Hand-over after the visit to the rental firm that fits out inspection cells for foundries, machine shops and rail workshops.

They want a six-axis collaborative robot arm that carries an optical 3D scanner round a workpiece on a welding table, with people beside it and no fence. One frame contract covers 4,000 a year. The cells move every few weeks and come back knocked about.

- 12.5 kg at the tool face, scanner included, out to 1,150 mm from the base axis.
- 120°/s on the two axes nearest the table and 180°/s on the rest. Base and tool turn at least 300° each way.
- Back to a taught pose within ±0.1 mm, or the scans don't join.
- It feels contact forces up to 80 N at the tool. ISO 10218-1 applies, and no single fault may defeat a stop. If power fails, the tool sinks less than 60 mm.
- At most 42 kg with scanner and mount, so that two people can lift it.
- Oil mist, grinding dust, 5 to 40 °C, IP54.
- The mount takes at most 350 x 250 mm of table, without the lead. Tables have 16 mm holes on a 50 mm grid. Their pedestals take four M8 on a 170 mm circle and two 8 mm pins.
- Tool face to ISO 9409-1-50-4-M6. The scanner weighs 1.1 kg and has a 30 mm neck, 11 mm long. Its own 6 mm Ethernet cable must be replaceable without opening the arm.
- Our control cabinet feeds it: 48 V, 350 W in typical duty, M23 plug.
- One technician changes a failed axis on site in an hour, with hand tools and no crimping or soldering.
- Factory cost at most €9,000 without the scanner.

We have presses, moulding, board assembly, sheet metal, welding, paint, anodising, milling and turning in house. Regular suppliers do die, sand and gravity castings, forgings, extrusions, gears, springs, motors and cable sets.

## Design

## What 12.5 kg at arm's length asks of each axis

The links are 612.7 and 571.55 mm, and the tool's axis lies 119.85 mm beyond the first wrist. That gives 1,304 mm from the shoulder axis, which crosses the base axis. At the 1,150 mm asked for, the elbow is still bent about 60°, clear of the stretched pose where the arm loses a direction of motion. I size for full stretch all the same.

| Axis | Load held | Rated / peak, N m | Motor at rated (101:1, 76%) | Reducer average / peak / momentary |
|---|---|---|---|---|
| Shoulder | payload 12.5 x 9.81 x 1.304 = 160 N m; about 280 with the arm (estimate) | 281 / 330 | 3.7 of 4.3 N m | 281 / 433 / 841 |
| Elbow | payload 12.5 x 9.81 x 0.691 = 85; about 125 (estimate) | 138 / 150 | 1.8 of 1.8 | 140 / 204 / 369 |
| Wrists | payload 12.5 x 9.81 x 0.167 = 20.5, plus the wrists | 35 / 54 | 0.46 of 0.5 | 51 / 70 / 143 |

The base shares the shoulder's module: gravity doesn't turn it, but its crossed roller bearing takes the tilting moment. At 120°/s the motor runs at 20 x 101 = 2,020 rpm, against 2,300 idle. At 180°/s it runs at 3,030, against 3,350 and 4,000.

## Choices that settle the arm

| Question | Taken | Rejected, and why |
|---|---|---|
| Reducer | strain wave | planetary: 3 arcmin of play is 1.0 mm at 1,150 mm, against ±0.1 |
| Joint sizes | one layout in three sizes | one size: three large reducers in the wrists add 3 x (2.42 - 0.45) = 5.9 kg at the far end |
| Housings | cored castings | milled from solid: a large one needs a 151 x 162 x 160 mm block of 10.6 kg, mostly chips, 8,000 times a year |
| Upper arm | 110 x 4 mm tube | 80 x 4 mm: bends 2.7 times as much |
| Wires across a joint | twisted in a hollow shaft | slip rings: the turn is limited, so six wearing contact sets buy nothing |
| Brake | pin into a star on a slip clutch | friction brake: to hold 280 / 101 = 2.8 N m on the same facings, a magnet must pull off 280 N; the pin's spring needs 2.2 N |
| Connections, base to elbow | V-clamp, two screws | ring of outside screws: needs a rim beyond the housing, and many screws to undo |

## One joint, from output to lid

Output flange, reducer, motor, brake, encoders and drive board stand in line round a cable tube, with cover plate and lid beyond its end. The reducer's flexspline is held and its rigid ring is the output, so a 100:1 unit gives 101.

The rear ball bearing locates the motor shaft both ways between shoulders and snap rings. The front one slides on a wave washer. The cable tube turns with the output and carries a 19-bit encoder ring: one step is 0.016 mm at full stretch. Two opposite readers cancel a sideways shift of that ring. Each drive board has two processors, and either stops the motor and drops the brake.

## Catching the arm when power fails

A spring lifts a pin into a three-armed star. The star slips between linings, so the reducer is spared a dead stop. At the shoulder it slips at 2 x 0.3 x 435 N x 16.5 mm = 4.3 N m. A fifth less still holds 347 N m at the joint. A fifth more, with gear friction, puts 686 on a reducer good for 841.

The price is sag: the motor may turn 120° before an arm meets the pin, which is 1.2° at the joint. Shoulder, elbow and wrists together let the tool down by up to 47 mm before their pins catch. Then the clutches slip. With 280 N m on the shoulder, its motor runs on for 120 x 280 / (434 - 280) = 218°, gear friction left out. That makes 338 / 101 = 3.3°, or 76 mm at full stretch from the shoulder alone. With the clutch a fifth weaker, 120 x 280 / (347 - 280) = 501° makes it 140 mm.

## Links that come apart with hand keys

Tubes are sawn extrusions with turned ends bonded in. A 25 mm lap on 103 mm diameter sees 280 / (π x 0.0515² x 0.025) = 1.3 MPa. Pins in keyways keep the joint axes parallel.

Base, shoulder and elbow connections have eighteen face teeth under a two-part clamp with two M5 screws. One wider tooth allows a single position. The wrists use spigots with six radial M4 screws. Rubber rings cover every connection, lip seals close the outputs, and gaskets close the lids.

## Wires inside, scanner cable outside

Supply and bus run from board to board in finished wire sets whose plugs pass the cable tubes. Except at the elbow, grommets grip them at both ends of the shaft, so a full turn twists a large joint's set by 360° / 0.156 m = 2,300°/m. I estimate that the wire bears 2,547, and that the thinner wire of wrists 1 and 2 bears 3,097, against 2,900 there. Both margins are too thin for a guess, so a twisting test must settle them; if a set fails, its axis must be held to 300° each way.

The scanner's cable runs outside in a 27 mm hose with opening rings, two on each tube. The hose ends on the last wrist housing. From there the bare lead takes the tool's turns in a loose coil of two and a half turns.

## Feeling a touch

The tool flange hangs on a bought sensor for 300 N and 30 N m, and otherwise touches its base only through a soft O-ring. One for 100 N and 10 N m would be too small: a full payload alone weighs 123 N, and 80 N pushed sideways at the scanner's lower end makes 13.6 N m.

## Pieces, materials and processes

| Pieces | Material | Process |
|---|---|---|
| Six housings, elbow bend | A356 | gravity cast with sand cores, heat-treated to T6, machined, painted |
| Two tubes | 6063 | extruded, sawn, bored |
| Foot, tube ends, cable tubes, seal plates, tool flange, sensor base, scanner adapter | 6061 | turned, milled or drilled where needed |
| Output flanges | C45 steel (large), 7075 | turned, milled |
| Motor shafts | 7075 | turned, hard anodised |
| Twelve clamp halves | 7075 | forged, turned |
| Brake stars and washers | C45 | blanked |
| Brake pins; springs | 42CrMo4; spring steel | headed, ground; coiled |
| Cover plates | 5052 | blanked |
| Lids; seam rings | PC-ABS; NBR | injection; compression moulded |
| Gaskets, clamp seals; wear rings | foam; PTFE | die cut; laser-cut |
| Mounting plate | 6061 | laser-cut, drilled |
| Boards | FR4 | placed by machine |

Cores ask for at least 5 mm of sand between walls. Motors, reducers, bearings, encoders, solenoids, seals, connectors, sensor, scanner and hose fittings are bought.

## Bench, cell and repair

Each joint is built and tested as a module: shaft and reducer from the output side, brake and board from the lid side. The arm then goes together from the foot outward, each module plugged in as it arrives. Scanner and hose come last. For a repair, lids come off, plugs are pulled, and the clamps or radial screws on both sides are undone.

## Check

| Target | Verdict |
|---|---|
| Reach 1,150 mm | met, 1,304 |
| 12.5 kg | to be tested; at 1,304 mm the shoulder's estimate leaves 0.3 N m of 281. With the tool face turned outward the lever grows by 47 mm, which adds about 6 N m and takes the shoulder over its rated torque, though not its peak. The contacts that have yet to short the motors will use up that 0.3 N m as well, since 25 g at the tool is enough; at the 1,150 mm asked for, the payload takes 12.5 x 9.81 x 0.154 = 19 N m less |
| 120 and 180°/s | to be tested under load |
| Base and tool 300° each way | met, 360° |
| ±0.1 mm | to be tested |
| Contact force 80 N | to be tested, within the sensor's range: full payload and push make 123 + 80 = 203 N of 300. A sideways push at the scanner's lower end takes 80 N x 0.17 m = 13.6 N m of 30. That leaves 16.4 for the payload's own moment, or 12.5 kg with its centre up to 16.4 / 123 = 0.13 m from the sensor. A taller payload lengthens both levers, and must be lighter |
| ISO 10218-1, single fault | to be tested |
| Sag under 60 mm | missed with 12.5 kg at full stretch, where the shoulder alone gives about 76 mm, or 140 with a weak clutch; with the scanner alone to be tested. Contacts that close without power, and whenever the brake drops, must short the motor windings, so that the arm sinks slowly onto its pins; whether the slip then stays within 60 - 47 = 13 mm has to be tested |
| 42 kg | met, 37.5; the contacts have 4.5 kg to stay within |
| IP54, 5 to 40 °C | to be tested, with oil mist and grinding dust |
| Knocks from frequent moves | to be tested, above all on the 2.4 mm lids and the hose fittings |
| Mount 350 x 250 mm, table grid, pedestal | met, plate 300 x 200; the foot has the pedestal's pattern |
| Tool face, scanner neck | met: four M6 on 50 mm, 63 mm spigot, 31.5 mm recess; the adapter's 30 mm seat is 12 mm deep for the 11 mm neck |
| Scanner cable replaceable | met, it runs wholly outside |
| 48 V, 350 W typical, M23 plug | power to be tested; the lead ends in a seven-pin M23 plug |
| One-hour change | to be tested; no contact leaves its housing |
| €9,000 | not costed; castings, sawn tubes, blanked brake parts and the shared joint layout serve it, but parts and hours have to be priced at 4,000 a year before release |

Trade-offs that I accept, save where something must change:
- There are no hard stops; the controller limits travel. Both processors on each drive board check it too, as one fault could otherwise drive the arm into someone. The output's encoder ring knows the angle but not the turn, so each processor keeps the last angle and turn in memory that needs no power. An axis that wakes more than 10° from its last angle stays still until the technician has confirmed its turn, and he does the same after changing an axis or freeing a brake by hand. A power cut in mid-move has to be tested.
- The shoulder at rated torque and full speed gives 281 x 2.09 = 587 W, so the axes can't all run flat out together.
- At the ends of travel the hose bends to 38 to 50 mm radius, where 94 is usual for long life. This stays open: holders and bows must be laid out anew for wider bends, or the buyer asked whether his cells can do with less travel.
- The brake pin rises in 4.6 ms, and at top wrist speed about 5 ms lie between two arms. The shorted windings will slow the wrist and lengthen that time, but catching from top speed has to be tested. Their braking adds to the slipping clutch's, and to let a full load sink slowly it must match that load: at the shoulder 686 + 280 = 966 N m on a reducer good for 841, at the elbow, whose clutch slips at 2.16 N m, 2.16 x 1.2 x 101 / 0.76 + 125 = 469 on one good for 369. The clutches must therefore slip at less, within a narrower band that still holds the load, and whether reducers and necks then bear both has to be tested.
- The cast port necks have 13 mm walls, which add 0.2 kg. With 9 mm, a slipping brake would put an estimated 177 MPa on them, against about 185 at yield for castings heat-treated to T6, and that is too close for parts that hold up the arm. The stress falls about in step with the wall, to 177 x 9 / 13 = 123 MPa, and yield is 1.5 times that. A load test has to confirm it.

To the buyer: the model that follows doesn't yet have the contacts that short the motors, nor the clutches that slip at less. People work beside this arm without a fence, so both must be worked out, built in and tested before I release it.

design.py (build123d, millimetres) builds the pieces and their assembly, and ends with product, the parts list, where each made piece names the folder of its shop programs. Its other words: bodies: what moves as one, the first standing still; joins: how the copies of a body hold; joints: a tree, each at 0 in the pose drawn; stops: copies that meet at the end of a range; couples: gears, screws, belts and cables; followers: pushed along until they touch; springs: their two ends; order: each copy with the way it comes from, and how far; show: about six seconds of the product at work; stands: false if it is held, hung or bolted down; mounted: what a wall, door or bench holds; edge: stands at a table's edge; yearly: how many are made in a year; spec: the ratings, loads, sizes and flows of such a product; drives: what moves each axis; tools: tool points with their payload; harnesses: wires and cables with their ends, holds and runs, cut to length. Part 1 of 4:

FILE: design.py
import functools
import math
from types import SimpleNamespace as Sizes

from build123d import *


# Axes
SHOULDER_HEIGHT = 180.7
UPPER_ARM = 612.7
FOREARM = 571.55
UPPER_ARM_OFFSET = 176
FOREARM_STEP = 137
WRIST_1_OFFSET = 174.15
WRIST_2_OFFSET = 119.85
TOOL_OFFSET = 116.55
POSE = (180, 188, 127, 225, 90, 0)  # each housing against its output
HOME = (180, 180, 180, 180, 0, 0)  # the middle of each range: the arm stands upright
TRAVEL = (360, 360, 165, 360, 360, 360)  # each way; the elbow's module and wires turn 360 too, but wrist 1 meets the shoulder first

# Clamped connections: toothed faces, drawn together by a V-clamp under the flat ring
FLANK = 30
TEETH, TOOTH_H, TOOTH_TIP, INDEX_TIP, TOOTH_L = 18, 1.5, 3.5, 6, 4.5
TOOTH_RELIEF = 0.3  # at the teeth's tips and at the land between them, so that the flanks alone bear
RIDGE_H, RIDGE_TIP, FOOT_NECK = 3, 2.2, 5
CAST_NECK, CAST_SHOULDER, NECK_ROOT = 13, 7, 1  # cast ports: the walls of the neck and of the shoulder that carries it, and the radius at the neck's roots
CLAMP_GAP, CLAMP_LUG, CLAMP_POCKET, FOAM_T = 1.2, 6, 9, 1.8
SCALLOP_D, SCALLOP_OUT = 8, 7.3  # takes the feather edge off where the counterbore breaks out
CLAMP_TORQUE = 4  # N m on each of a clamp's two screws, give or take 0.5: 4.7 kN at the most, and 150 MPa beside the screw's head
RING_T, RING_STRETCH, SEAM_GAP, WEAR_T = 2, 1, 1, 0.8
LIP_ROOT, LIP_T, LIP_TIP, LIP_PRESS = 1.5, 1.2, 0.85, 0.3  # sealing lips of the flat rings over the clamps

# Screwed connections of the wrist: a spigot and countersunk radial screws under the flat ring
SPIGOT_D, SPIGOT_L, RADIAL_SCREWS, RADIAL_Z, RADIAL_HEAD_R, RADIAL_DEPTH = 74, 12, 6, 6, 42.6, 9.5

# Index pins, which clock the wrist's spigots, the tubes' laps and the stators: each stands radially at +x and enters a keyway
INDEX_D, INDEX_L, INDEX_HOLE, INDEX_PROUD, INDEX_Z = 3, 6, 9, 1, 3
KEYWAY_DEPTH, KEYWAY_L, KEYWAY_CORNER = 1.5, 5, 0.75

# Common to all joints; z runs from the housing's output face toward the lid, +x toward the side port
RIM_SLOPE, LID_SLOPE = 18, 4
CORE_T = 5  # the thinnest sand between two cast walls
LID_WALL, LID_DRAFT, LID_CROWN, BEAD_OUT, BEAD_H, POCKET_D = 2.4, 2, 2.5, 2, 4.5, 7.4
GASKET_FREE, GASKET_T = 2, 1.3  # closed-cell foam, as cut and with the lid down on its standoffs
FLANGE_T, BRIM_T, GEAR_SCREWS, CAM_SCREWS, RATIO = 12, 3, 12, 4, 101
BEARING_W, BALL_D, BEARING_SUNK, HUB_LIP, SLEEVE_T, SLEEVE_L = 7, 3, 3, 2, 0.25, 10
RETAINER_T, RETAINER_W, RETAINER_GROOVE, GROOVE_W = 1.2, 2, 0.6, 1.3  # snap rings on both sides of the rear bearing
HUB_H, HUB_WALL, SET_SCREW, SET_SCREW_L = 3.7, 4, 2, 4  # hub of the motor's encoder ring
TRACK_T, TRACK_PITCH, TRACK_RELIEF = 3, 0.5, 1.1  # the output's encoder ring and its fine thread
PRELOAD_GAP, WAVE_T, WAVES, WAVE_PRESS = 0.9, 0.5, 4, 0.3
STAR_T, STAR_ARMS, STAR_ROOT, STAR_TIP, STROKE = 2, 3, 9, 4, 2.5
WASHER_T, LINING_T, SHIM_T, CIRCLIP_T = 1, 0.5, 0.5, 1.2
PIN_ANGLE, PIN_D, PIN_COLLAR, PIN_STEM, PIN_GUIDE, PIN_FILLET = 115, 6, 10, 3, 9.5, 0.4
BUSH_D, BUSH_L, BUSH_HOLE, BUSH_BOSS, VENT_D = 10, 10, 10.5, 16, 2
SPRING_D, SPRING_WIRE, SPRING_COILS, SPRING_FREE, SPRING_FITTED, SPRING_HOLE = 3.7, 0.3, 7, 14.5, 7, 4  # 2.2 N released and 1.5 N set
SOLENOID_D, SOLENOID_H, PLUNGER_D, PLUNGER_FOOT = 16, 22, 6, 1
COIL_OHMS, PUSH_HOT, PUSH_COLD = 72, 3.5, 5  # N with the gap open, at 70 and at 20 C: hot, that is twice the set spring's most, and it rises as the gap shuts
BOARD_T, COVER_T, POST_D, LEAD_ANGLE = 1.6, 1.5, 8, -20
STEADY_W, STEADY_RIM, STEADY_RIM_T = 4, 1.5, 0.8  # flanged bearing of the cable tube
SHELF_Y, SHELF_T, PAD_W, PAD_FREE, PAD_T = -34, 5, 24, 1.2, 1  # heat sink and gap pad under the motor's bridge
CLIP_HOLE, CLIP_BRIDGE, CLIP_WALL = 2.8, 1.8, 1.2
GROMMET_H, GRIP_L, SLIT = 12, 3, 0.2  # the grommets are slit, and grip at the end of a neck
HEAVY_GRIP, LIGHT_GRIP, TOOL_GRIP = 6, 3.5, 2  # bores of the grommets and clips that hold the wires
PEG_D, PEG_SPAN, PEG_BACK = 3, 16, 3.2  # locating pegs of the Mega-Fit header
VOLTS = 48
HEAD_ROOM = 1  # between the heads of the output flange's screws and the link that is clamped over them
FIT = 0.04  # play of spigots and bonded seats, taken off the spigot or added to the bore
DOWEL_TIGHT, BEARING_TIGHT, SLEEVE_TIGHT, SEAL_TIGHT = 0.02, 0.012, 0.1, 0.2  # interference of dowels and bushes, inner rings (k5), wear sleeves, and seals' rubber rims
LEAD_IN, STATOR_LEAD_IN = 0.5, 1

# Thread: pitch, clearance hole, cap head's diameter, key
METRIC = {3: (0.5, 3.4, 5.5, 2.5), 4: (0.7, 4.5, 7, 3), 5: (0.8, 5.5, 8.5, 4), 6: (1, 6.6, 10, 5), 8: (1.25, 8.5, 13, 6)}

# Rear end of the motor shaft, with brake and encoders, in two sizes
ARM_END = Sizes(name="Arm", shaft=25, flats=23, bore=20, tube=19, tube_bore=15, steady=(17, 23, 6703), groove=23.9, shim=35, hub=40, pin_r=34, inner_track=15, outer_track=23)
WRIST_END = Sizes(name="Wrist", shaft=20, flats=18, bore=15, tube=14, tube_bore=10, steady=(12, 18, 6701), groove=19, shim=28, hub=32, pin_r=28, inner_track=12.5, outer_track=19.5)


def joint_size(**sizes):
    """A joint's sizes, with the levels that follow from them."""
    j = Sizes(**sizes)
    j.mate = -SEAM_GAP - j.band / 2 if j.ridge else -SPIGOT_L  # where the output meets the next link
    j.nose = j.mate + TOOTH_RELIEF * bool(j.ridge)  # the output flange's outer face
    j.mouth = j.nose - 2  # of the cable tube
    j.port = j.shoulder + (j.band / 2 if j.ridge else j.band + SEAM_GAP - SPIGOT_L)  # where the side port meets it
    j.face = j.mate + FLANGE_T  # the reducer's output face
    j.pocket = j.face - BEARING_W - PRELOAD_GAP  # floor under the front bearing's wave washer
    j.race = j.face + j.gear.spline  # the reducer's crossed roller bearing begins
    j.seat = j.race + j.gear.race + BRIM_T  # its seat in the housing
    j.web = j.seat + max(1.8 * j.gear.screw, j.gear.long - j.gear.race - BRIM_T)  # the thread of its screws ends
    j.stack = j.seat + j.plate_t + 1.5 + j.motor.coil
    j.sleeve = j.stack - 4.5 - SLEEVE_L
    j.back = j.stack + j.motor.stack + j.motor.coil + 1.5  # inside of the motor's rear wall
    j.rotor_end = j.stack + j.motor.stack + 2.5
    j.bearing = j.back + BEARING_SUNK
    j.deck = j.bearing + BEARING_W + HUB_LIP
    j.star = j.deck + STROKE
    j.washers = (j.star - LINING_T - WASHER_T, j.star + STAR_T + LINING_T + WASHER_T)  # outer faces of the slip clutch
    j.circlip = j.washers[1] + j.discs.fitted + SHIM_T
    j.tracks = j.deck + 17.5
    j.board = j.tracks + 1.5
    j.cover = j.board + BOARD_T + j.lower_post
    j.cover_hole = j.end.tube_bore + 2
    j.bosses = [j.cover + COVER_T + length for length in j.upper_posts]
    j.inside = j.r - j.wall
    j.can = j.motor.d / 2 + 4
    j.gear_start = j.posts[0] + 180 / GEAR_SCREWS
    j.steady_amps = round(j.motor.amps * j.rated / j.peak, 1)
    return j


# Drives: rpm is the motor's idle speed at 48 V, and amps gives the joint's peak torque through 101 to 1 at 76%. The reducers are of the high-torque series,
# with limits for average, peak and momentary torque; rated is within the first. Level, with 12.5 kg on the flange, the shoulder holds 280 N m and the elbow 125.
# Brakes: between their linings the stars slip at 4.3, 2.2 and 0.64 N m, give or take a fifth. At the least that holds 347, 174 and 52 N m at the joints;
# at the most, with the gear's friction, it puts 686, 344 and 102 N m on the reducers, which is within their momentary limits.
LARGE = joint_size(
    name="Large", r=75.5, out=81.5, band=14, shoulder=79.5, rim=54, top=95, corner=15, posts=(30, 90, 150, 210, 270, 330), post_r=66,
    wall=4.5, ridge=62, skirt=120, seal_d=145, seal_w=6, plate_t=3, lower_post=20, upper_posts=(25, 15, 15, 15, 15, 25), end=ARM_END, metal="steel C45",
    front=(30, 42), rear=(40, 52), land=(50, 58), hollow=(46, 64, 24),  # shaft bearings and seal, and the ring pocket under the rotor
    gear=Sizes(frame=32, limits=(281, 433, 841), d=142, pcd=132, ring=110, ring_pcd=98, spline=14, race=19, screw=5, long=30, short=16, cam_bore=33, cam_pcd=41, grams=(905, 25, 225, 950, 310)),
    motor=Sizes(d=115, stack=25, coil=6.5, gap_d=87, bore=72, rim=2.8, slots=24, poles=28, torque=4.3, rpm=2300, amps=18, awg=14, grams=(549, 370, 367)),
    discs=Sizes(count=4, d=39.6, bore=25.5, t=0.5, free=2.8, fitted=2.3, newtons=435),
    shaft_plugs=[("Nano-Fit 2x4", (44, 0)), ("Nano-Fit 2x3", (32, 0))], port_plug=("Nano-Fit 2x7", (32, 17)), phase_plug=("Mega-Fit 2x2", (39, -20)), poles=(1, 3, 4),
    notch=(50, 26), window=(21, 28.5), spout=4, clip_y=18, bridge=(10, -21), pad_l=24,
    rated=281, peak=330, speed=120)
MEDIUM = joint_size(
    name="Medium", r=58, out=64, band=12, shoulder=62, rim=41.5, top=73, corner=12, posts=(45, 135, 225, 315), post_r=49,
    wall=4, ridge=44.5, skirt=90, seal_d=112, seal_w=6, plate_t=3, lower_post=10, upper_posts=(15,) * 4, end=ARM_END, metal="aluminium 7075-T6",
    front=(25, 37), rear=(30, 42), land=(45, 52), hollow=None,
    gear=Sizes(frame=25, limits=(140, 204, 369), d=110, pcd=102, ring=84, ring_pcd=72, spline=10, race=15, screw=4, long=25, short=16, cam_bore=28, cam_pcd=36, grams=(435, 12, 135, 375, 115)),
    motor=Sizes(d=85, stack=17, coil=5.5, gap_d=63, bore=51, rim=2.2, slots=18, poles=20, torque=1.8, rpm=3350, amps=12, awg=16, grams=(214, 185, 148)),
    discs=Sizes(count=2, d=39.6, bore=25.5, t=0.5, free=1.8, fitted=1.3, newtons=218),
    shaft_plugs=[("Nano-Fit 2x4", (34, 0))], port_plug=("Nano-Fit 2x7", (28, 17)), phase_plug=("Mini-Fit 2x2", (28, -19)), poles=(1, 3, 4),
    notch=(39, 26), window=(15.5, 28.5), spout=None, clip_y=15, bridge=(3, -13.5), pad_l=14,
    rated=138, peak=150, speed=180)
SMALL = joint_size(
    name="Small", r=45, out=55, band=10, shoulder=53.85, rim=32.5, top=60.5, corner=10, posts=(60, 180, 300), post_r=36.5,
    wall=3.5, ridge=None, skirt=SPIGOT_D, seal_d=83, seal_w=4, plate_t=5, lower_post=10, upper_posts=(10,) * 3, end=WRIST_END, metal="aluminium 7075-T6",
    front=(20, 32), rear=(25, 37), land=(35, 42), hollow=None,
    gear=Sizes(frame=17, limits=(51, 70, 143), d=80, pcd=74, ring=60, ring_pcd=54, spline=9.5, race=10, screw=3, long=20, short=16, cam_bore=22, cam_pcd=28.5, grams=(165, 5, 70, 165, 45)),
    motor=Sizes(d=60, stack=10, coil=4.5, gap_d=43, bore=33, rim=1.8, slots=18, poles=20, torque=0.5, rpm=4000, amps=5.5, awg=22, grams=(68, 70, 54)),
    discs=Sizes(count=1, d=31.7, bore=20.4, t=0.4, free=1.1, fitted=0.65, newtons=81),
    shaft_plugs=[("DF11 2x2", (26, 2)), ("Nano-Fit 2x2", (26, -5.5))], port_plug=("Nano-Fit 2x4", (22, 17.5)), phase_plug=("JST VH 3", (21.5, -16)), poles=(1, 2, 3),
    notch=(30.5, 23), window=(13.5, 25.5), spout=11, clip_y=8.5, bridge=(4.5, -10.5), pad_l=None,
    rated=35, peak=54, speed=180)
WRIST_1_STEP = WRIST_1_OFFSET - UPPER_ARM_OFFSET + FOREARM_STEP
SMALL_LONG = joint_size(**{**vars(SMALL), "shoulder": SMALL.shoulder + WRIST_1_STEP - WRIST_2_OFFSET})  # wrist 2 has a longer port
SMALL_LAST = joint_size(**{**vars(SMALL), "shaft_plugs": [("DF11 2x2", (26, 0))], "spout": GRIP_L})  # wrist 3 feeds only the tool board

# Foot: four M8 on 170, a hole and a slot for 8 mm pins
FOOT_D, FOOT_PCD, FOOT_RIM, FOOT_CONE = 190, 170, 21, 75
RIM_BLEND, NECK_BLEND = 15, 30
FOOT_H = SHOULDER_HEIGHT - LARGE.out + LARGE.mate
RECESS_Z, RECESS_R, RECESS_ANGLE, BOLT_SEAT = 24, 8.5, 100, 16
FOOT_PINS, FOOT_PIN_D, FOOT_PIN_DEPTH, FOOT_SLOT = [(60, 10), (-60, 10)], 8, 10, 2
FOOT_POCKET = ((85, 18), (79, 36), (72, 52), (60, 64))  # radius and depth of each terrace
LOBE_R, POCKET_CORNER, CEILING_T = 13, 10.5, 6
GLAND_Y, CEILING_HOLES = -26, [(x, y) for x in (-20, 20) for y in (-11.5, 11.5)]
EARTH_SPOT, LUG_T = CEILING_HOLES[0], 0.8  # one of these is tapped through for the earth screw
LEAD_D, LEAD_Z, NOTCH_W, NOTCH_H, LEAD_PLUG_Y = 11, 12, 16, 20, 200
GLAND_D, GLAND_H, GLAND_FLANGE, GLAND_FLANGE_T, GLAND_PCD = 16, 13, 32, 2, 25

# Mounting plate; its bolts suit a 16 mm table grid of 50
PLATE_L, PLATE_W, PLATE_T, PLATE_CORNER = 300, 200, 12, 10
TABLE_GRID, TABLE_HOLE = (250, 150), 16
TABLE_EDGE = LEAD_PLUG_Y + 75  # the lead's plug still lies on the table

# Tubes, and their ends: the joint that each meets, its collar and its cone
UPPER_TUBE = Sizes(d=110, wall=4, lap=103, far_key=0)  # wall, bored laps and the angle of the far keyway
FORE_TUBE = Sizes(d=86, wall=3, lap=81, far_key=180)  # likewise
TUBE_LAP, BOND_LINE = 25, 0.1
COLLAR_BLEND, CONE_BLEND = 6, 4
SHOULDER_FLARE = Sizes(j=LARGE, tube=UPPER_TUBE, collar=6, cone=20, bore=94)
ELBOW_COLLAR = Sizes(j=MEDIUM, tube=UPPER_TUBE, collar=3, cone=5, bore=73)
ELBOW_FLARE = Sizes(j=MEDIUM, tube=FORE_TUBE, collar=4, cone=15, bore=73)
WRIST_COLLAR = Sizes(j=SMALL, tube=FORE_TUBE, collar=3, cone=5, bore=60)
BEND_R = FOREARM_STEP - MEDIUM.out - MEDIUM.band - SEAM_GAP

# Tool mount, from the output face of wrist 3; the face is ISO 9409-1-50-4-M6
TOOL_FACE = SMALL.out - TOOL_OFFSET
ISO_SPIGOT, ISO_SPIGOT_H, ISO_RECESS, ISO_RECESS_H, ISO_PCD, ISO_PIN = 63, 6.5, 31.5, 6.2, 50, 6
ISO_SCREW_MOUTH, ISO_PIN_MOUTH = 8, 7
SENSOR_D, SENSOR_TOP, SENSOR_H, SENSOR_PCD, SENSOR_TOP_PCD, SENSOR_LEAD = 66, -40, 10, 42, 46, -13
SENSOR_PIN_D, SENSOR_PIN_L, SENSOR_LOW_PIN, SENSOR_HIGH_PIN = 4, 8, (-24, 0), (0, 24)
SENSOR_SLOT = 1  # the rim centres the sensor, so its pins sit in radial slots
TOOL_BOARD_Z, TOOL_BOARD_D, TOOL_BOARD_PCD, TOOL_FLOOR_T = -33, 70, 62, 4
TOOL_PLUGS, SENSOR_PLUG = ((16, 8), (16, -8)), (-24, 0)
CORD_Z, CORD_D, CORD_SQUEEZE, CORD_GROOVE = -15, 2, 0.4, 2.8  # O-ring between the tool flange and its base
SOCKET_Z = -24

# Scanner, adapter and hose
ADAPTER_D, ADAPTER_H, ADAPTER_SEAT, NECK_D, NECK_H, NECK_SCREW_R = 66, 14, 7, 30, 11, 27
NECK_SCREW_L, NECK_CORE = 20, 6  # the neck's two screws, and the radius at which their holes end
TOOL_PIN_OUT, DIAMOND_W, DIAMOND_LAND = 5, 4.4, 1.8  # the pin stands out of both faces of the adapter, with a diamond end in the tool flange
SCANNER_W, SCANNER_PLUG = 60, (-62, 0, -34)
SCANNER_SIDE = [(-60, 0), (-57, -82), (-40, -140), (-4, -140), (2, -122), (69, -122), (69, -36), (77, -32), (77, -6), (70, 0)]
SCANNER_EYES = [(-22, -140), (22, -122), (50, -122)]  # camera, projector, camera
HOSE_D, SCANNER_LEAD_D, STRAP_W, STRAP_T = 27, 6, 22, 2

# Saddles of the hose holders: how far the ring stands from the tube's axis and ahead of the strap, and how its seat leans
SHOULDER_SADDLE = Sizes(piece="Shoulder hose holder", tube=UPPER_TUBE, reach=95, ahead=0, lean=-30)  # it leads the hose away from the base
UPPER_SADDLE = Sizes(piece="Upper arm hose holder", tube=UPPER_TUBE, reach=82, ahead=0, lean=0)
FORE_SADDLE = Sizes(piece="Forearm hose holder", tube=FORE_TUBE, reach=78, ahead=23, lean=0)
# Each holder's place along its link and round it, and the swivel of its ring, which sends the hose off across the next joint
UPPER_HOLDERS = [Sizes(saddle=SHOULDER_SADDLE, along=208, angle=90, swivel=-10), Sizes(saddle=UPPER_SADDLE, along=449, angle=70, swivel=30)]
FORE_HOLDERS = [Sizes(saddle=FORE_SADDLE, along=137, angle=40, swivel=-40), Sizes(saddle=FORE_SADDLE, along=418, angle=45, swivel=-60)]
SADDLE_W, HOSE_RING_R, HOSE_RING_W, HOSE_RING_FOOT = 40, 19.5, 26, 22
SERRATION_D, SERRATION_ROOT, SERRATION_L, SERRATIONS = 14, 12.8, 4, 36  # they lock the ring in steps of 10 degrees

# End of the hose, from the output face of wrist 3: a collar on the housing, an arm, a clamp with a cap and a comb, and a guard round the tool flange
HOSE_END, HOSE_END_LEAN = (-118, 0, -19), 12
END_AT = Pos(HOSE_END) * Rot(0, HOSE_END_LEAN, 0)  # z runs up the hose, and x toward the wrist
END_W, END_DEPTH, END_H, END_CHAMFER, END_SEAM = 50, 42, 28, 6, 0.6
LATCH_L, LATCH_T, LATCH_H, LATCH_EYE, LATCH_NOSE, CAP_WINDOW = 18, 2, 20, 8, 0.8, (9, 11)
END_SCREW_Y, END_SCREW_X, END_PLATE_T = 18, 12, 8
END_SCREWS = [Pos(END_SCREW_X, side * END_SCREW_Y, 0) * Rot(0, -90, 0) for side in (-1, 1)]
COMB_X, COMB_T, COMB_BACK, COMB_H, COMB_TEETH = 6, 4, 4, 18, (-20, -10, 10, 20)
COLLAR_Z, COLLAR_H, COLLAR_T, COLLAR_GAP, COLLAR_LUG, COLLAR_SCREW_Y = 0.5, 7, 4, 1, 9, 52
COLLAR_SCREWS = [Pos(-COLLAR_LUG + 1, side * COLLAR_SCREW_Y, COLLAR_Z + COLLAR_LUG / 2) * Rot(0, -90, 0) for side in (-1, 1)]
ARM_W, ARM_WEB, ARM_RIM, ARM_CLEAR = 20, 8, 5, 58  # the tool socket passes inside ARM_CLEAR
GUARD_Z, GUARD_H, GUARD_GAP = TOOL_FACE + ISO_SPIGOT_H, 18, 1

# The lead takes the turns of wrist 3 in a loose coil round the adapter, under the guard, between a clip on the arm and one on the scanner's far side
COIL_R, COIL_START, COIL_SWEEP, COIL_DROP = 50, 245, 900, 13
LEAD_CLIP_REACH, LEAD_CLIP_W, LEAD_CLIP_WALL, LEAD_CLIP_DIP = 9, 8, 1, 10
LEAD_CLIP_H = SCANNER_LEAD_D / 2 + LEAD_CLIP_WALL
ARM_CLIP = Pos(-84, -5, GUARD_Z) * Rot(0, 0, COIL_START) * Rot(180, 0, 0)
SCANNER_CLIP = Pos(-30, SCANNER_W / 2, -17) * Rot(-90, 0, 0) * Rot(0, 0, -90 - LEAD_CLIP_DIP)


def tan(angle):
    return math.tan(math.radians(angle))


def polar(r, angle):
    return r * math.cos(math.radians(angle)), r * math.sin(math.radians(angle))


def circle_of(pcd, count, start=0):
    return [polar(pcd / 2, start + 360 * k / count) for k in range(count)]


class Blend(float):
    """A radius, where it stands as the third number of a corner."""


def blends(corners):
    return {corner[:2]: corner[2] for corner in corners if isinstance(corner[-1], Blend)}


def chamfered(corners):
    """The points of an outline; a third number on a corner is its chamfer, unless it is a blend."""
    points, corners = [], [corner[:2] if isinstance(corner[-1], Blend) else corner for corner in corners]
    for before, corner, after in zip(corners[-1:] + corners, corners, corners[1:] + corners[:1]):
        for other in (before, after) if len(corner) > 2 else ():
            share = corner[2] / math.dist(corner[:2], other[:2])
            points.append(tuple(a + (b - a) * share for a, b in zip(corner[:2], other)))
        if len(corner) == 2:
            points.append(corner)
    return points


def half_section(corners):
    """The section of a round piece, from (radius, z) corners."""
    with BuildSketch(Plane.XZ) as section:
        with BuildLine():
            Polyline(chamfered(corners), close=True)
        make_face()
        for corner, radius in blends(corners).items():
            fillet(section.vertices().sort_by_distance((*corner, 0))[0], radius)
    return section.sketch


def turned(corners):
    with BuildPart() as part:
        revolve(half_section(corners), Axis.Z)
    return part.part


def sleeve(bore, d, z0, z1):
    return [(bore / 2, z0), (d / 2, z0), (d / 2, z1), (bore / 2, z1)]


def holes(spots, d, z0, z1):
    """Round holes along z, to be subtracted."""
    with BuildPart() as part:
        with Locations([(x, y, (z0 + z1) / 2) for x, y in spots]):
            Cylinder(d / 2, abs(z1 - z0))
    return part.part


def hole_mouth(d, across):
    """The countersink of a hole that runs up from z = 0."""
    return turned([(0, 0), (across / 2, 0), (d / 2 - 1, (across - d) / 2 + 1), (0, (across - d) / 2 + 1)])


def radial_places(r):
    """Where the radial screws of a wrist connection stand, from the spigot's end; z points outward."""
    return [Rot(0, 0, 360 * (k + 0.5) / RADIAL_SCREWS) * Pos(r, 0, RADIAL_Z) * Rot(0, 90, 0) for k in range(RADIAL_SCREWS)]


def radial_threads():
    with BuildPart() as part:
        with Locations(radial_places(SPIGOT_D / 2)):
            Cylinder(2, 2 * RADIAL_DEPTH)
    return part.part


def index_place(r, z):
    """The proud end of an index pin in a spigot of this radius; z points inward."""
    return Pos(r + INDEX_PROUD, 0, z) * Rot(0, -90, 0)


def index_hole():
    return holes([(0, 0)], INDEX_D - DOWEL_TIGHT, 0, INDEX_HOLE)


def keyway(r, start, length):
    """For an index pin, in a bore of this radius."""
    with BuildPart() as part:
        with BuildSketch(Plane.XY.offset(start)):
            with Locations((r, 0)):
                RectangleRounded(2 * KEYWAY_DEPTH, INDEX_D + FIT, KEYWAY_CORNER)
        extrude(amount=length)
    return part.part


SOCKET_MOUTH = SPIGOT_L - SEAM_GAP  # from the end of a wrist's spigot
SPIGOT_PIN = index_place(SPIGOT_D / 2, SOCKET_MOUTH - INDEX_Z)


def countersink():
    """For ISO 10642 M4."""
    return turned([(0, -8), (2.25, -8), (2.25, -2.23), (4.98, 0.5), (0, 0.5)])


def ridge_corners(j, mate, way):
    """The V-ridge of a clamped flange, from its mating face to its shoulder; way is the side that the piece lies on."""
    neck = j.ridge - RIDGE_H
    return [(j.ridge, mate + way * RIDGE_TIP), (neck, mate + way * (RIDGE_TIP + RIDGE_H * tan(FLANK))), (neck, mate + way * j.band / 2)]


def port_bore(j, neck=CAST_NECK):
    return j.ridge - RIDGE_H - neck if j.ridge else SPIGOT_D / 2 - 1.5


def tooth_ring(j, inner, outer, relief=0):
    """Face teeth that hang below z = 0, or the cavities for them; the wider one at +x clocks the joint. Teeth stand back by the relief, and are wider for it."""
    run = TOOTH_H / tan(FLANK)
    with BuildPart() as part:
        for k in range(TEETH):
            tip = (TOOTH_TIP if k else INDEX_TIP) / 2 + relief / tan(FLANK)
            with BuildSketch(Plane.YZ.rotated((0, 0, 360 * k / TEETH)).offset(inner - 2)):
                Polygon((-tip - run, 0), (-tip, -TOOTH_H), (tip, -TOOTH_H), (tip + run, 0), align=None)
        extrude(amount=outer - inner + 3)
        revolve(half_section(sleeve(2 * inner, 2 * outer, -2 * TOOTH_H, 1)), Axis.Z, mode=Mode.INTERSECT)
    return part.part


def teeth(j):
    return tooth_ring(j, j.ridge - TOOTH_L, j.ridge, TOOTH_RELIEF)


def cavities(j):
    return tooth_ring(j, port_bore(j) - 2, j.ridge + 1)


def port_place(j):
    """The mating face of a housing's side port; z points out of it."""
    return Pos(j.port, 0, j.out) * Rot(0, 90, 0)


def rim_plane(j, lift=0):
    return Plane(Pos(0, 0, j.out + j.rim) * Rot(0, -RIM_SLOPE, 0)).offset(lift)


# ---------------------------------------------------------------- housings, lids and links


def port_blend(j):
    """The side port, which flows out of the barrel: tight in the crotch, wide at the sides."""
    port, barrel, count = j.r - 0.4, j.r - 0.3, 36
    rings = [[] for _ in range(11)]
    for k in range(count):
        across, up = polar(1, 360 * (k + 4.5) / count)
        x, y = polar(barrel, 88 * across * (0.82 + 0.18 * across**2))
        root = Vector(x, y, j.out + (j.r + 4) * up * (1 + 0.36 * across**2))
        mouth = Vector(j.shoulder, port * across, j.out + port * up)
        knee = Vector((barrel**2 - mouth.Y * y) / x, mouth.Y, mouth.Z)
        for i, ring in enumerate(rings):
            t = (i / (len(rings) - 1)) ** 1.5
            weights = ((1 - t) ** 2, 4 * t * (1 - t), t * t)
            ring.append((mouth * weights[0] + knee * weights[1] + root * weights[2]) / sum(weights))
    rings.append([Vector(-0.2 * j.r, p.Y / 2, (p.Z + j.out) / 2) for p in rings[0]])
    wires = [Wire([Edge.make_spline(ring, periodic=True, parameters=list(range(count + 1)))]) for ring in rings]
    skin = [*Shell.make_loft(wires[:-1]).faces(), *Shell.make_loft(wires[-2:], ruled=True).faces()]
    return Solid(Shell([Face(wires[0]), *skin, Face(wires[-1])])).fix()


def port_end_profile(j):
    """The machined end of a port, from its mating face."""
    bore, root = port_bore(j), j.shoulder - j.port
    if j.ridge:
        tip, *roots = ridge_corners(j, 0, -1)
        return [(bore, 0), (j.ridge, 0), tip, *((*corner, Blend(NECK_ROOT)) for corner in roots), (j.ridge, root), (j.ridge, root - 1), (bore, root - 1)]
    end = root + j.band
    return [(bore, 0), (SPIGOT_D / 2, 0), (SPIGOT_D / 2, end, LEAD_IN), (j.r - RING_T, end), (j.r - RING_T, root), (SPIGOT_D / 2 + 1, root), (SPIGOT_D / 2 + 1, -1), (bore, -1)]


def housing_bores(j):
    """The seats of output seal, reducer, seal plate, stator and rear bearing: diameter, depth from the output face, and lead-in."""
    return [(j.seal_d, LEAD_IN + j.seal_w), (j.gear.d + FIT, j.seat, 0.3), (j.motor.d + 6, j.seat + j.plate_t, 0.3), (j.motor.d + FIT, j.stack + j.motor.stack, STATOR_LEAD_IN),
            (j.motor.d - j.motor.rim, j.back), (j.rear[1] + FIT / 2, j.deck - HUB_LIP, LEAD_IN), (j.rear[1] - 7, j.deck)]


def stepped(bores, start):
    corners = [(0, start)]
    for d, depth, *lead_in in bores:
        corners += [(d / 2, corners[-1][1], *lead_in), (d / 2, depth)]
    return corners + [(0, corners[-1][1])]


def retainer_groove(j):
    """In the rear bearing's seat, for the snap ring under its outer ring."""
    return sleeve(j.rear[1] - 1, j.rear[1] + 2 * RETAINER_GROOVE, j.bearing - RETAINER_T, j.bearing - RETAINER_T + GROOVE_W)


def pin_spot(j):
    return polar(j.end.pin_r, PIN_ANGLE)


def pad_spot(j):
    return j.bridge[0], SHELF_Y - j.pad_l / 2


def stator_pin_place(j):
    return Pos(j.motor.d / 2 - INDEX_PROUD, 0, j.stack + INDEX_Z) * Rot(0, 90, 0)


def housing_skin(j, stock=0):
    with BuildPart() as part:
        add(holes([(0, 0)], 2 * j.r, -stock, j.out + j.top))
        add(port_blend(j))
        split(bisect_by=rim_plane(j, stock), keep=Keep.BOTTOM)
    return part.part


def housing_room(j, stock=0, prints=1):
    """The cored room round the motor's can, open to the lid and the port, with ribs and posts left standing."""
    web, can, hub = j.web, j.can, j.rear[1] / 2 + 4
    wide, wall_x = j.inside - 1, j.shoulder - CAST_SHOULDER if j.ridge else j.port - j.wall
    with BuildPart() as room:
        add(holes([(0, 0)], 2 * j.inside, j.seat, j.out + j.top + prints))
        with Locations(Pos(0, 0, j.out) * Rot(0, 90, 0)):
            add(turned([(0, 0), (wide, 0), (wide, wall_x, 3), (port_bore(j), wall_x), (port_bore(j), j.shoulder + j.band + prints), (0, j.shoulder + j.band + prints)]))
        revolve(half_section([(0, 0), (j.r - 0.2, 0), (j.r - 0.2, web), (can, web, 1.2), (can, j.back + 4, 3), (hub, j.back + 4, 2), (hub, j.deck + stock), (0, j.deck + stock)]), Axis.Z, mode=Mode.SUBTRACT)
        if j.ridge:  # barrel and shoulder are one where the core between them would be too thin
            Box(j.r, 2 * math.sqrt(j.r**2 - (wall_x - CORE_T) ** 2), web, align=(Align.MIN, Align.CENTER, Align.MIN), mode=Mode.SUBTRACT)
        with BuildSketch(Plane.XY.offset(j.back)):  # boss of the brake pin
            with Locations(Rot(0, 0, PIN_ANGLE) * Pos(j.end.pin_r - 4, 0)):
                SlotCenterToCenter(8, BUSH_BOSS)
        extrude(amount=j.deck + stock - j.back, mode=Mode.SUBTRACT)
        if j.pad_l:  # a shelf takes the heat of the motor's bridge into the barrel
            with Locations((j.bridge[0], SHELF_Y, j.board - 3)):
                Box(PAD_W, j.inside, SHELF_T, align=(Align.CENTER, Align.MAX, Align.MAX), mode=Mode.SUBTRACT)
            with BuildSketch(Plane.XY.offset(j.board - 3)):
                with Locations(pad_spot(j)):
                    Rectangle(PAD_W, j.pad_l)
            extrude(amount=3 - PAD_T + stock, mode=Mode.SUBTRACT)
        for angle in j.posts:  # each post stands in a rib from the can to the barrel
            rib_top = min(j.board - 4, j.out + j.rim + polar(j.r, angle)[0] * tan(RIM_SLOPE) - 3)
            with BuildSketch(Plane.XZ.rotated((0, 0, angle))):
                Polygon((can - 3.5, j.seat), (j.inside + 1, j.seat), (j.inside + 1, rib_top), (j.post_r, rib_top), (can - 3.5, j.back + 2), align=None)
        extrude(amount=2.5, both=True, mode=Mode.SUBTRACT)
        add(holes(post_spots(j), POST_D, j.seat, j.board + stock), mode=Mode.SUBTRACT)
        with BuildSketch(Plane.XY.offset(j.back - 1.5)):  # window for the motor's leads
            with Locations(Rot(0, 0, LEAD_ANGLE) * Pos(can - 5, 0)):
                RectangleRounded(14, 12, 3)
        extrude(amount=8)
    return room.part


def post_spots(j):
    return [polar(j.post_r, angle) for angle in j.posts]


def make_housing(j):
    """Cored casting: barrel, side port, motor can with its rear wall, ribs, and posts for the board."""
    with BuildPart() as part:
        add(housing_skin(j))
        add(holes(post_spots(j), POST_D, j.seat, j.board))
        add(housing_room(j), mode=Mode.SUBTRACT)
        with Locations(port_place(j)):
            if not j.ridge:
                add(holes([(0, 0)], SPIGOT_D, 0, SPIGOT_L), mode=Mode.SUBTRACT)
            add(turned(port_end_profile(j)))
            if j.ridge:
                add(cavities(j), mode=Mode.SUBTRACT)
            else:
                with Locations(radial_places(RADIAL_HEAD_R)):
                    add(countersink(), mode=Mode.SUBTRACT)
                add(keyway(SPIGOT_D / 2, SOCKET_MOUTH, -KEYWAY_L), mode=Mode.SUBTRACT)
        revolve(half_section(stepped(housing_bores(j), 0)), Axis.Z, mode=Mode.SUBTRACT)
        revolve(half_section(retainer_groove(j)), Axis.Z, mode=Mode.SUBTRACT)
        add(hole_mouth(j.seal_d, j.seal_d + 2 * LEAD_IN), mode=Mode.SUBTRACT)
        add(holes(circle_of(j.gear.pcd, GEAR_SCREWS, j.gear_start), j.gear.screw, j.seat, j.web + 0.6 * j.gear.screw), mode=Mode.SUBTRACT)
        add(holes([pin_spot(j)], BUSH_D - DOWEL_TIGHT, j.deck - BUSH_HOLE, j.deck), mode=Mode.SUBTRACT)
        add(holes([pin_spot(j)], VENT_D, j.back - 1, j.deck), mode=Mode.SUBTRACT)
        with Locations(stator_pin_place(j)):
            add(index_hole(), mode=Mode.SUBTRACT)
        add(holes(post_spots(j), 3, j.board - 8, j.board), mode=Mode.SUBTRACT)
    return part.part


def lid_dome(j, inset):
    """The lid's outside, or with an inset the room under it: a drafted wall under a crown that rises toward the port."""
    low, top = j.out + j.rim - j.r * tan(RIM_SLOPE), j.out + j.top - inset
    foot = j.r + 0.5 - inset
    edge = foot - (top - LID_CROWN - low) * tan(LID_DRAFT)
    with BuildPart() as part:
        with BuildSketch(Plane.XZ) as section:
            with BuildLine():
                Polyline((0, top), (0, low), (foot, low), (edge, top - LID_CROWN))
                Line((0, top), (8, top))
                TangentArc((8, top), (edge, top - LID_CROWN), tangent=(1, 0))
            make_face()
            fillet(section.vertices().sort_by_distance((edge, top, 0))[0], j.corner - inset)
        revolve(axis=Axis.Z)
    return part.part.transform_geometry(Matrix([[1, 0, 0, 0], [0, 1, 0, 0], [tan(LID_SLOPE), 0, 1, 0]]))


def lid_pockets(j, grow):
    """The notches for the lid's screws, or grown by the wall the bosses round them."""
    with BuildPart() as part:
        for angle, boss in zip(j.posts, j.bosses):  # the floors on the high side stay above the bead
            with BuildSketch(Plane.XY.offset(boss + LID_WALL - grow)):
                with Locations(Rot(0, 0, angle) * Pos(j.post_r + 8, 0)):
                    SlotCenterToCenter(16, POCKET_D + 1.6 * grow)
        extrude(amount=24, taper=-3)
    return part.part


def lid_outside(j):
    with BuildPart() as part:
        for lift, out in ((0, BEAD_OUT), (BEAD_H - 1.5, BEAD_OUT - 0.04), (BEAD_H, BEAD_OUT - 1.6), (BEAD_H + 0.8, BEAD_OUT - 4.5)):
            with BuildSketch(Plane(Pos(0, 0, GASKET_T / polar(1, RIM_SLOPE)[0] + lift) * rim_plane(j).location)):  # the bead along the rim
                with Locations((-0.6, 0)):
                    Ellipse((j.r + out - 0.3) / polar(1, RIM_SLOPE)[0], j.r + out - 0.3)
        loft(ruled=True)
        add(lid_dome(j, 0))
        split(bisect_by=rim_plane(j, GASKET_T), keep=Keep.TOP)
        add(lid_pockets(j, 0), mode=Mode.SUBTRACT)
    return part.part


def lid_room(j):
    with BuildPart() as part:
        add(lid_dome(j, LID_WALL))
        add(lid_pockets(j, LID_WALL), mode=Mode.SUBTRACT)
        if j is LARGE:  # the widest lid takes the most knocks: its bosses are rounded into the wall
            fillet(part.edges(Select.NEW), LID_WALL / 2)
        for spot, boss in zip(post_spots(j), j.bosses):
            add(holes([spot], METRIC[3][1], boss - 1, boss + LID_WALL))
    return part.part


def make_lid(j):
    with BuildPart() as part:
        add(lid_outside(j))
        add(lid_room(j), mode=Mode.SUBTRACT)
    return part.part


def make_lid_gasket(j):
    with BuildPart() as part:
        with BuildSketch():
            Ellipse(j.r / polar(1, RIM_SLOPE)[0], j.r)
            Ellipse((j.inside + 0.3) / polar(1, RIM_SLOPE)[0], j.inside, mode=Mode.SUBTRACT)
        extrude(amount=GASKET_FREE)
    return part.part


def flat_ring_profile(j):
    """Over a clamp it has a lip at each edge, which presses on the shoulder there; at a joint's output one lip runs on the housing's face, greased."""
    seat = j.r - RING_T - RING_STRETCH / 2
    if not j.ridge:
        return [(seat, -j.band / 2), (j.r, -j.band / 2, 0.4), (j.r, j.band / 2, 0.4), (seat, j.band / 2)]
    root, tip = j.band / 2 - LIP_ROOT, (j.band + SEAM_GAP) / 2 + LIP_PRESS
    edge = [(j.r, j.band / 2 - 0.4), (j.r - 0.3, tip), (j.r - 0.3 - LIP_TIP, tip), (j.r - LIP_T, root), (seat, root)]
    return [*((r, -z) for r, z in edge[::-1]), *edge]


def make_flat_ring(j):
    return turned(flat_ring_profile(j))


def make_wear_ring():
    return turned(sleeve(SPIGOT_D + 0.3, 2 * SMALL.r - 0.6, 0, WEAR_T))


def clamp_profile(j):
    inner, groove, side = j.ridge - RIDGE_H + 0.5, j.ridge + 0.6, j.band / 2 - 0.5
    mouth, floor = (RIDGE_TIP + (j.ridge - r) * tan(FLANK) for r in (inner, groove))
    return [(inner, -side), (j.r - RING_T, -side, LEAD_IN), (j.r - RING_T, side, LEAD_IN), (inner, side), (inner, mouth), (groove, floor), (groove, -floor), (inner, -mouth)]


def clamp_screw_x(j):
    return j.ridge + 6


def make_clamp_half(j):
    """Half a V-clamp: a sunk screw at one end, the other half's thread at the other."""
    with BuildPart() as part:
        revolve(half_section(clamp_profile(j)), Axis.Z)
        split(bisect_by=Plane.XZ.offset(-CLAMP_GAP / 2), keep=Keep.BOTTOM)
        with Locations(Rot(-90, 0, 0)):
            add(holes([(clamp_screw_x(j), 0)], METRIC[5][1], 0, CLAMP_LUG), mode=Mode.SUBTRACT)
            add(holes([(-clamp_screw_x(j), 0)], 5, 0, 13.5), mode=Mode.SUBTRACT)
            add(holes([(clamp_screw_x(j), 0)], CLAMP_POCKET, CLAMP_LUG, j.r), mode=Mode.SUBTRACT)
            add(holes([(clamp_screw_x(j) + SCALLOP_OUT, 0)], SCALLOP_D, CLAMP_LUG, j.r), mode=Mode.SUBTRACT)
    return part.part


def make_clamp_seal():
    """It fills the split between two clamp halves, and presses on the tips and flanks of the ridges."""
    half, tip = 5.7, MEDIUM.ridge - clamp_screw_x(MEDIUM) - 0.2
    side = [(half, half), (tip - 2.5, half), (tip - 2.5, RIDGE_TIP - 0.1 + 2.5 * tan(FLANK)), (tip, RIDGE_TIP - 0.1)]
    with BuildPart() as part:
        with BuildSketch() as pad:
            Polygon(*side, *((x, -y) for x, y in side[::-1]), align=None)
            fillet(pad.vertices(), 0.6)
            Circle(2.6, mode=Mode.SUBTRACT)
        extrude(amount=FOAM_T)
    return part.part


def foot_profile():
    floor, bore = FOOT_POCKET[-1][1] + CEILING_T, port_bore(LARGE, FOOT_NECK)
    return [(0, 0), (FOOT_D / 2, 0, LEAD_IN), (FOOT_D / 2, FOOT_RIM, Blend(RIM_BLEND)), (LARGE.r, FOOT_CONE, Blend(NECK_BLEND)), (LARGE.r, FOOT_H - LARGE.band / 2),
            *ridge_corners(LARGE, FOOT_H, -1)[::-1], (LARGE.ridge, FOOT_H), (bore, FOOT_H), (bore, floor), (0, floor)]


def foot_terrace(radius):
    """One terrace of the pocket under the foot, with lobes left round the bolts and pins."""
    with BuildSketch() as terrace:
        Circle(radius)
        with PolarLocations(FOOT_PCD / 2, 4, 45):
            Circle(LOBE_R, mode=Mode.SUBTRACT)
        with Locations([(x + math.copysign(25, x), y) for x, y in FOOT_PINS]):
            SlotCenterToCenter(50, 20, mode=Mode.SUBTRACT)
        offset(amount=-POCKET_CORNER)
        offset(amount=POCKET_CORNER)
    return terrace.sketch


def foot_recess():
    """The V-shaped recess over a bolt that lies on +x."""
    apex = FOOT_PCD / 2 - RECESS_R / polar(1, RECESS_ANGLE / 2)[1]
    with BuildSketch() as recess:
        Polygon((apex, 0), (apex + 35, -35 * tan(RECESS_ANGLE / 2)), (apex + 35, 35 * tan(RECESS_ANGLE / 2)), align=None)
        fillet(recess.vertices().sort_by(Axis.X)[0], RECESS_R)
    return recess.sketch


def gland_screw_spots():
    return [(x, GLAND_Y - y) for x, y in circle_of(GLAND_PCD, 3, 90)]


def make_foot():
    with BuildPart() as part:
        revolve(half_section(foot_profile()), Axis.Z)
        with Locations((0, 0, FOOT_H)):
            add(cavities(LARGE), mode=Mode.SUBTRACT)
        for radius, depth in FOOT_POCKET:
            extrude(foot_terrace(radius), amount=depth, mode=Mode.SUBTRACT)
        with BuildSketch(Plane.XY.offset(RECESS_Z)):
            with PolarLocations(0, 4, 45):
                add(foot_recess())
        extrude(amount=FOOT_H, mode=Mode.SUBTRACT)
        add(holes(circle_of(FOOT_PCD, 4, 45), METRIC[8][1], 0, BOLT_SEAT), mode=Mode.SUBTRACT)
        add(holes(circle_of(FOOT_PCD, 4, 45), 14, BOLT_SEAT, RECESS_Z), mode=Mode.SUBTRACT)
        add(holes([(0, GLAND_Y)], GLAND_D, 0, FOOT_H), mode=Mode.SUBTRACT)
        add(holes(CEILING_HOLES, 3, 0, FOOT_POCKET[-1][1] + CEILING_T / 2), mode=Mode.SUBTRACT)
        add(holes([EARTH_SPOT, *gland_screw_spots()], 3, 0, FOOT_H), mode=Mode.SUBTRACT)
        with BuildSketch():
            with Locations(FOOT_PINS[0]):
                Circle(FOOT_PIN_D / 2 + 0.01)
            with Locations(FOOT_PINS[1]):
                SlotCenterToCenter(FOOT_SLOT, FOOT_PIN_D + 0.02)
        extrude(amount=FOOT_PIN_DEPTH, mode=Mode.SUBTRACT)
        chamfer(part.edges(Select.LAST).group_by(Axis.Z)[0], LEAD_IN)
        with Locations((0, FOOT_D / 2, 0)):  # notch for the lead
            Box(NOTCH_W, 40, 2 * NOTCH_H, mode=Mode.SUBTRACT)
    return part.part


def table_spots():
    return [(x * TABLE_GRID[0] / 2, y * TABLE_GRID[1] / 2) for x in (-1, 1) for y in (-1, 1)]


def make_mounting_plate():
    with BuildPart() as part:
        with BuildSketch():
            RectangleRounded(PLATE_L, PLATE_W, PLATE_CORNER)
        extrude(amount=PLATE_T)
        chamfer(part.edges().group_by(Axis.Z)[-1], 1)
        add(holes(table_spots(), TABLE_HOLE + 0.5, 0, PLATE_T), mode=Mode.SUBTRACT)
        add(holes(circle_of(FOOT_PCD, 4, 45), 8, 0, PLATE_T), mode=Mode.SUBTRACT)
        add(holes(FOOT_PINS, FOOT_PIN_D - DOWEL_TIGHT, 0, PLATE_T), mode=Mode.SUBTRACT)
    return part.part


def tube_seat(e):
    """How far from its mating face a tube end meets the tube."""
    return (e.j.band / 2 if e.j.ridge else SOCKET_MOUTH) + e.collar + e.cone + 2


def tube_end_profile(e):
    j, seat = e.j, tube_seat(e)
    lap, shoulder = e.tube.lap / 2 - BOND_LINE, seat - e.collar - e.cone - 2
    face = TOOTH_RELIEF * bool(j.ridge)
    nose = [(j.ridge, face), *ridge_corners(j, 0, 1)] if j.ridge else [((SPIGOT_D - FIT) / 2, face, LEAD_IN), ((SPIGOT_D - FIT) / 2, shoulder)]
    inside = [(lap - 4, seat + TUBE_LAP), (lap - 4, shoulder + 6), (e.bore / 2, shoulder + 6)] if lap - e.bore / 2 > 6 else [(e.bore / 2, seat + TUBE_LAP)]
    return [(e.bore / 2, face), *nose, (j.r, shoulder), (j.r, shoulder + e.collar, Blend(COLLAR_BLEND)), (e.tube.d / 2, seat - 2, Blend(CONE_BLEND)),
            (e.tube.d / 2, seat), (lap, seat), (lap, seat + TUBE_LAP, 1), *inside]


def tube_end_pins(e):
    return [index_place(e.tube.lap / 2, tube_seat(e) + INDEX_Z)] + ([] if e.j.ridge else [SPIGOT_PIN])


def make_tube_end(e):
    with BuildPart() as part:
        revolve(half_section(tube_end_profile(e)), Axis.Z)
        with Locations(tube_end_pins(e)):
            add(index_hole(), mode=Mode.SUBTRACT)
        if e.j.ridge:
            with Locations((0, 0, TOOTH_RELIEF)):
                add(teeth(e.j))
        else:
            add(radial_threads(), mode=Mode.SUBTRACT)
    return part.part


UPPER_TUBE.length = UPPER_ARM - LARGE.port - MEDIUM.port - tube_seat(SHOULDER_FLARE) - tube_seat(ELBOW_COLLAR)
FORE_TUBE.length = FOREARM - BEND_R - MEDIUM.band / 2 - SMALL.port - tube_seat(ELBOW_FLARE) - tube_seat(WRIST_COLLAR)


def make_tube(tube):
    """Bored at both ends for the laps; the two keyways keep the joints' axes parallel."""
    with BuildPart() as part:
        revolve(half_section(sleeve(tube.d - 2 * tube.wall, tube.d, 0, tube.length)), Axis.Z)
        with Locations(Pos(), Pos(0, 0, tube.length) * Rot(0, 0, tube.far_key) * Rot(180, 0, 0)):
            add(holes([(0, 0)], tube.lap, 0, TUBE_LAP + 1), mode=Mode.SUBTRACT)
            add(hole_mouth(tube.lap, tube.lap + 0.6), mode=Mode.SUBTRACT)
            add(keyway(tube.lap / 2, 0, KEYWAY_L), mode=Mode.SUBTRACT)
    return part.part


BEND_PORTS = [Pos(0, 0, BEND_R + MEDIUM.band / 2), Rot(0, 90, 0) * Pos(0, 0, BEND_R + MEDIUM.band / 2)]

def bend_sweep(radius, trim=0):
    """A quarter of a ring between the bend's two shoulders, trim degrees short at each end."""
    with BuildPart() as part:
        with BuildSketch(Plane(Pos(BEND_R, 0, BEND_R) * Rot(0, -trim, 0) * Pos(-BEND_R, 0, 0) * Rot(0, 0, 45))):
            Circle(radius)
        revolve(axis=Axis((BEND_R, 0, BEND_R), (0, -1, 0)), revolution_arc=90 - 2 * trim)
    return part.part


def bend_room(prints=1):
    j = MEDIUM
    with BuildPart() as part:
        add(bend_sweep(j.inside))
        split(bisect_by=Plane.XY.offset(BEND_R - CAST_SHOULDER), keep=Keep.BOTTOM)
        split(bisect_by=Plane.YZ.offset(BEND_R - CAST_SHOULDER), keep=Keep.BOTTOM)
        with Locations(BEND_PORTS):
            add(holes([(0, 0)], 2 * port_bore(j), -j.band / 2 - CAST_SHOULDER - 1, prints))
    return part.part


def make_elbow_bend():
    with BuildPart() as part:
        add(bend_sweep(MEDIUM.r))
        add(bend_room(), mode=Mode.SUBTRACT)
        with Locations(BEND_PORTS):
            add(turned(port_end_profile(MEDIUM)))
            add(cavities(MEDIUM), mode=Mode.SUBTRACT)
    return part.part


def tool_flange_profile():
    top, step, floor = -SEAM_GAP - SMALL.band - 0.3, TOOL_FACE + ISO_SPIGOT_H, SENSOR_TOP - SENSOR_H
    return [(0, TOOL_FACE + ISO_RECESS_H), (ISO_RECESS / 2, TOOL_FACE + ISO_RECESS_H), (ISO_RECESS / 2, TOOL_FACE, 0.8), (ISO_SPIGOT / 2 - 0.01, TOOL_FACE, 0.8),
            (ISO_SPIGOT / 2 - 0.01, step), (SMALL.r, step, 3), (SMALL.r, top), (SMALL.r - 4, top, LEAD_IN), (SMALL.r - 4, floor + 1.5),
            ((SENSOR_D + FIT) / 2, floor + 1.5, LEAD_IN), ((SENSOR_D + FIT) / 2, floor), (0, floor)]


def make_tool_flange():
    """The cup that carries the tool; it hangs on the force sensor, and touches its base through a soft O-ring only."""
    floor = SENSOR_TOP - SENSOR_H
    with BuildPart() as part:
        revolve(half_section(tool_flange_profile()), Axis.Z)
        add(holes(circle_of(ISO_PCD, 4, 45), 6, TOOL_FACE, floor), mode=Mode.SUBTRACT)
        add(holes([(ISO_PCD / 2, 0)], ISO_PIN, TOOL_FACE, TOOL_FACE + ISO_RECESS_H), mode=Mode.SUBTRACT)
        with Locations([(x, y, TOOL_FACE) for x, y in circle_of(ISO_PCD, 4, 45)]):
            add(hole_mouth(6, ISO_SCREW_MOUTH), mode=Mode.SUBTRACT)
        with Locations((ISO_PCD / 2, 0, TOOL_FACE)):
            add(hole_mouth(ISO_PIN, ISO_PIN_MOUTH), mode=Mode.SUBTRACT)
        add(holes(circle_of(SENSOR_PCD, 4, 22.5), 4, floor - 8.5, floor), mode=Mode.SUBTRACT)
        add(holes([SENSOR_LOW_PIN], SENSOR_PIN_D - DOWEL_TIGHT, floor - SENSOR_PIN_L / 2 - 2, floor), mode=Mode.SUBTRACT)
        with Locations(Pos(SMALL.r, 0, SOCKET_Z) * Rot(0, 90, 0)):
            Cylinder(4, 12, mode=Mode.SUBTRACT)
    return part.part


def sensor_base_profile():
    under, bore, ledge, floor = -SEAM_GAP - SMALL.band, port_bore(SMALL), TOOL_BOARD_PCD / 2 - 3.5, SENSOR_TOP + TOOL_FLOOR_T
    wall, root, low, high = SMALL.r - 4.7, SMALL.r - 4 - CORD_D + CORD_SQUEEZE, CORD_Z - CORD_GROOVE / 2, CORD_Z + CORD_GROOVE / 2
    return [(0, SENSOR_TOP), ((SENSOR_D + FIT) / 2, SENSOR_TOP), ((SENSOR_D + FIT) / 2, SENSOR_TOP - 1.5, LEAD_IN), (wall, SENSOR_TOP - 1.5, LEAD_IN),
            (wall, low), (root, low), (root, high), (wall, high), (wall, under),
            (SMALL.r - RING_T, under), (SMALL.r - RING_T, -SEAM_GAP), (SPIGOT_D / 2, -SEAM_GAP, LEAD_IN), (SPIGOT_D / 2, SMALL.mate), (bore, SMALL.mate),
            (bore, TOOL_BOARD_Z), (ledge, TOOL_BOARD_Z), (ledge, floor), (0, floor)]


def make_sensor_base():
    with BuildPart() as part:
        revolve(half_section(sensor_base_profile()), Axis.Z)
        with Locations([Pos(0, 0, SMALL.mate) * place for place in radial_places(RADIAL_HEAD_R)]):
            add(countersink(), mode=Mode.SUBTRACT)
        add(keyway(SPIGOT_D / 2, SMALL.mate + SOCKET_MOUTH, -KEYWAY_L), mode=Mode.SUBTRACT)
        add(holes(circle_of(SENSOR_TOP_PCD, 4, 67.5), METRIC[4][1], SENSOR_TOP, TOOL_BOARD_Z), mode=Mode.SUBTRACT)
        add(holes([SENSOR_HIGH_PIN], SENSOR_PIN_D - DOWEL_TIGHT, SENSOR_TOP, TOOL_BOARD_Z), mode=Mode.SUBTRACT)
        add(holes([(SENSOR_LEAD, 0)], 8, SENSOR_TOP, TOOL_BOARD_Z), mode=Mode.SUBTRACT)
        add(holes(circle_of(TOOL_BOARD_PCD, 3, 60), 3, SENSOR_TOP - 2, TOOL_BOARD_Z), mode=Mode.SUBTRACT)
        with Locations(Pos(SMALL.r, 0, SOCKET_Z) * Rot(0, 90, 0)):
            Cylinder(5.5, 26, mode=Mode.SUBTRACT)
    return part.part


def make_tool_board():
    with BuildPart() as part:
        with BuildSketch():
            Circle(TOOL_BOARD_D / 2)
        extrude(amount=BOARD_T)
        add(holes([(SENSOR_LEAD, 0)], 8, 0, BOARD_T), mode=Mode.SUBTRACT)
        add(holes(circle_of(TOOL_BOARD_PCD, 3, 60), 3.2, 0, BOARD_T), mode=Mode.SUBTRACT)
    return part.part


def adapter_profile():
    pilot = (ISO_RECESS - FIT) / 2
    return [(0, NECK_H + 1 - ADAPTER_H), ((NECK_D + FIT) / 2, NECK_H + 1 - ADAPTER_H), ((NECK_D + FIT) / 2, -ADAPTER_H, LEAD_IN), (ADAPTER_D / 2, -ADAPTER_H, LEAD_IN),
            (ADAPTER_D / 2, 0, LEAD_IN), (pilot, 0), (pilot, 4, LEAD_IN), (0, 4)]


NECK_SCREWS = [Rot(0, 0, angle) * Pos(NECK_SCREW_R, 0, 6.5 - ADAPTER_H) * Rot(0, 90, 0) for angle in (90, 270)]


def make_scanner_adapter():
    """Its upper face mates with ISO 9409-1-50-4-M6, and its rim is the drum of the lead's coil."""
    with BuildPart() as part:
        revolve(half_section(adapter_profile()), Axis.Z)
        add(holes(circle_of(ISO_PCD, 4, 45), METRIC[6][1], -ADAPTER_SEAT, 0), mode=Mode.SUBTRACT)
        add(holes(circle_of(ISO_PCD, 4, 45), 11, -ADAPTER_H, -ADAPTER_SEAT), mode=Mode.SUBTRACT)
        add(holes([(ISO_PCD / 2, 0)], ISO_PIN - DOWEL_TIGHT, -ADAPTER_H, 0), mode=Mode.SUBTRACT)
        with Locations(NECK_SCREWS):
            add(turned(stepped([(9, 0), (METRIC[5][1], NECK_D / 2 - NECK_SCREW_R - 1)], 9)), mode=Mode.SUBTRACT)
    return part.part


# ---------------------------------------------------------------- made pieces inside a joint


def flange_screw_seat(j):
    """The level at which the heads of the output flange's screws bear."""
    return j.mate + HEAD_ROOM + j.gear.screw if j.ridge else j.mate + 3.5


def tube_screw_spots(j):
    return circle_of(j.end.tube + 8, 3)


def output_flange_profile(j):
    """The front bearing slides in its pocket, on a wave washer; the skirt is the output seal's land."""
    skirt, pilot, bearing, top = (j.skirt - FIT) / 2, (j.gear.ring + FIT) / 2, (j.front[1] + FIT / 2) / 2, min(j.seal_w + 3, j.race - j.gear.screw - 1)
    nose = [(j.ridge, j.nose), *ridge_corners(j, j.mate, 1), (skirt, -SEAM_GAP)] if j.ridge else [(skirt, j.mate, LEAD_IN)]
    return [(j.end.tube / 2, j.nose, 0.3), *nose, (skirt, top, LEAD_IN), (pilot, top, 0.3), (pilot, j.face), (bearing, j.face, LEAD_IN), (bearing, j.pocket), (j.end.tube / 2, j.pocket)]


def make_output_flange(j):
    spots = circle_of(j.gear.ring_pcd, GEAR_SCREWS, 15)
    with BuildPart() as part:
        revolve(half_section(output_flange_profile(j)), Axis.Z)
        with Locations((0, 0, j.nose)):
            if j.ridge:
                add(teeth(j))
            else:
                add(radial_threads(), mode=Mode.SUBTRACT)
                with Locations(SPIGOT_PIN):
                    add(index_hole(), mode=Mode.SUBTRACT)
        add(holes(spots, METRIC[j.gear.screw][1], j.nose, j.face), mode=Mode.SUBTRACT)
        add(holes(spots, METRIC[j.gear.screw][2] + 0.5, j.nose, flange_screw_seat(j)), mode=Mode.SUBTRACT)
        add(holes(tube_screw_spots(j), 3, j.nose, j.pocket), mode=Mode.SUBTRACT)
    return part.part


def shaft_grooves(j):
    """Where the grooves of the rear bearing's snap ring and of the clutch's circlip begin and end."""
    return [(top - GROOVE_W, top) for top in (j.bearing + BEARING_W + RETAINER_T, j.circlip + CIRCLIP_T)]
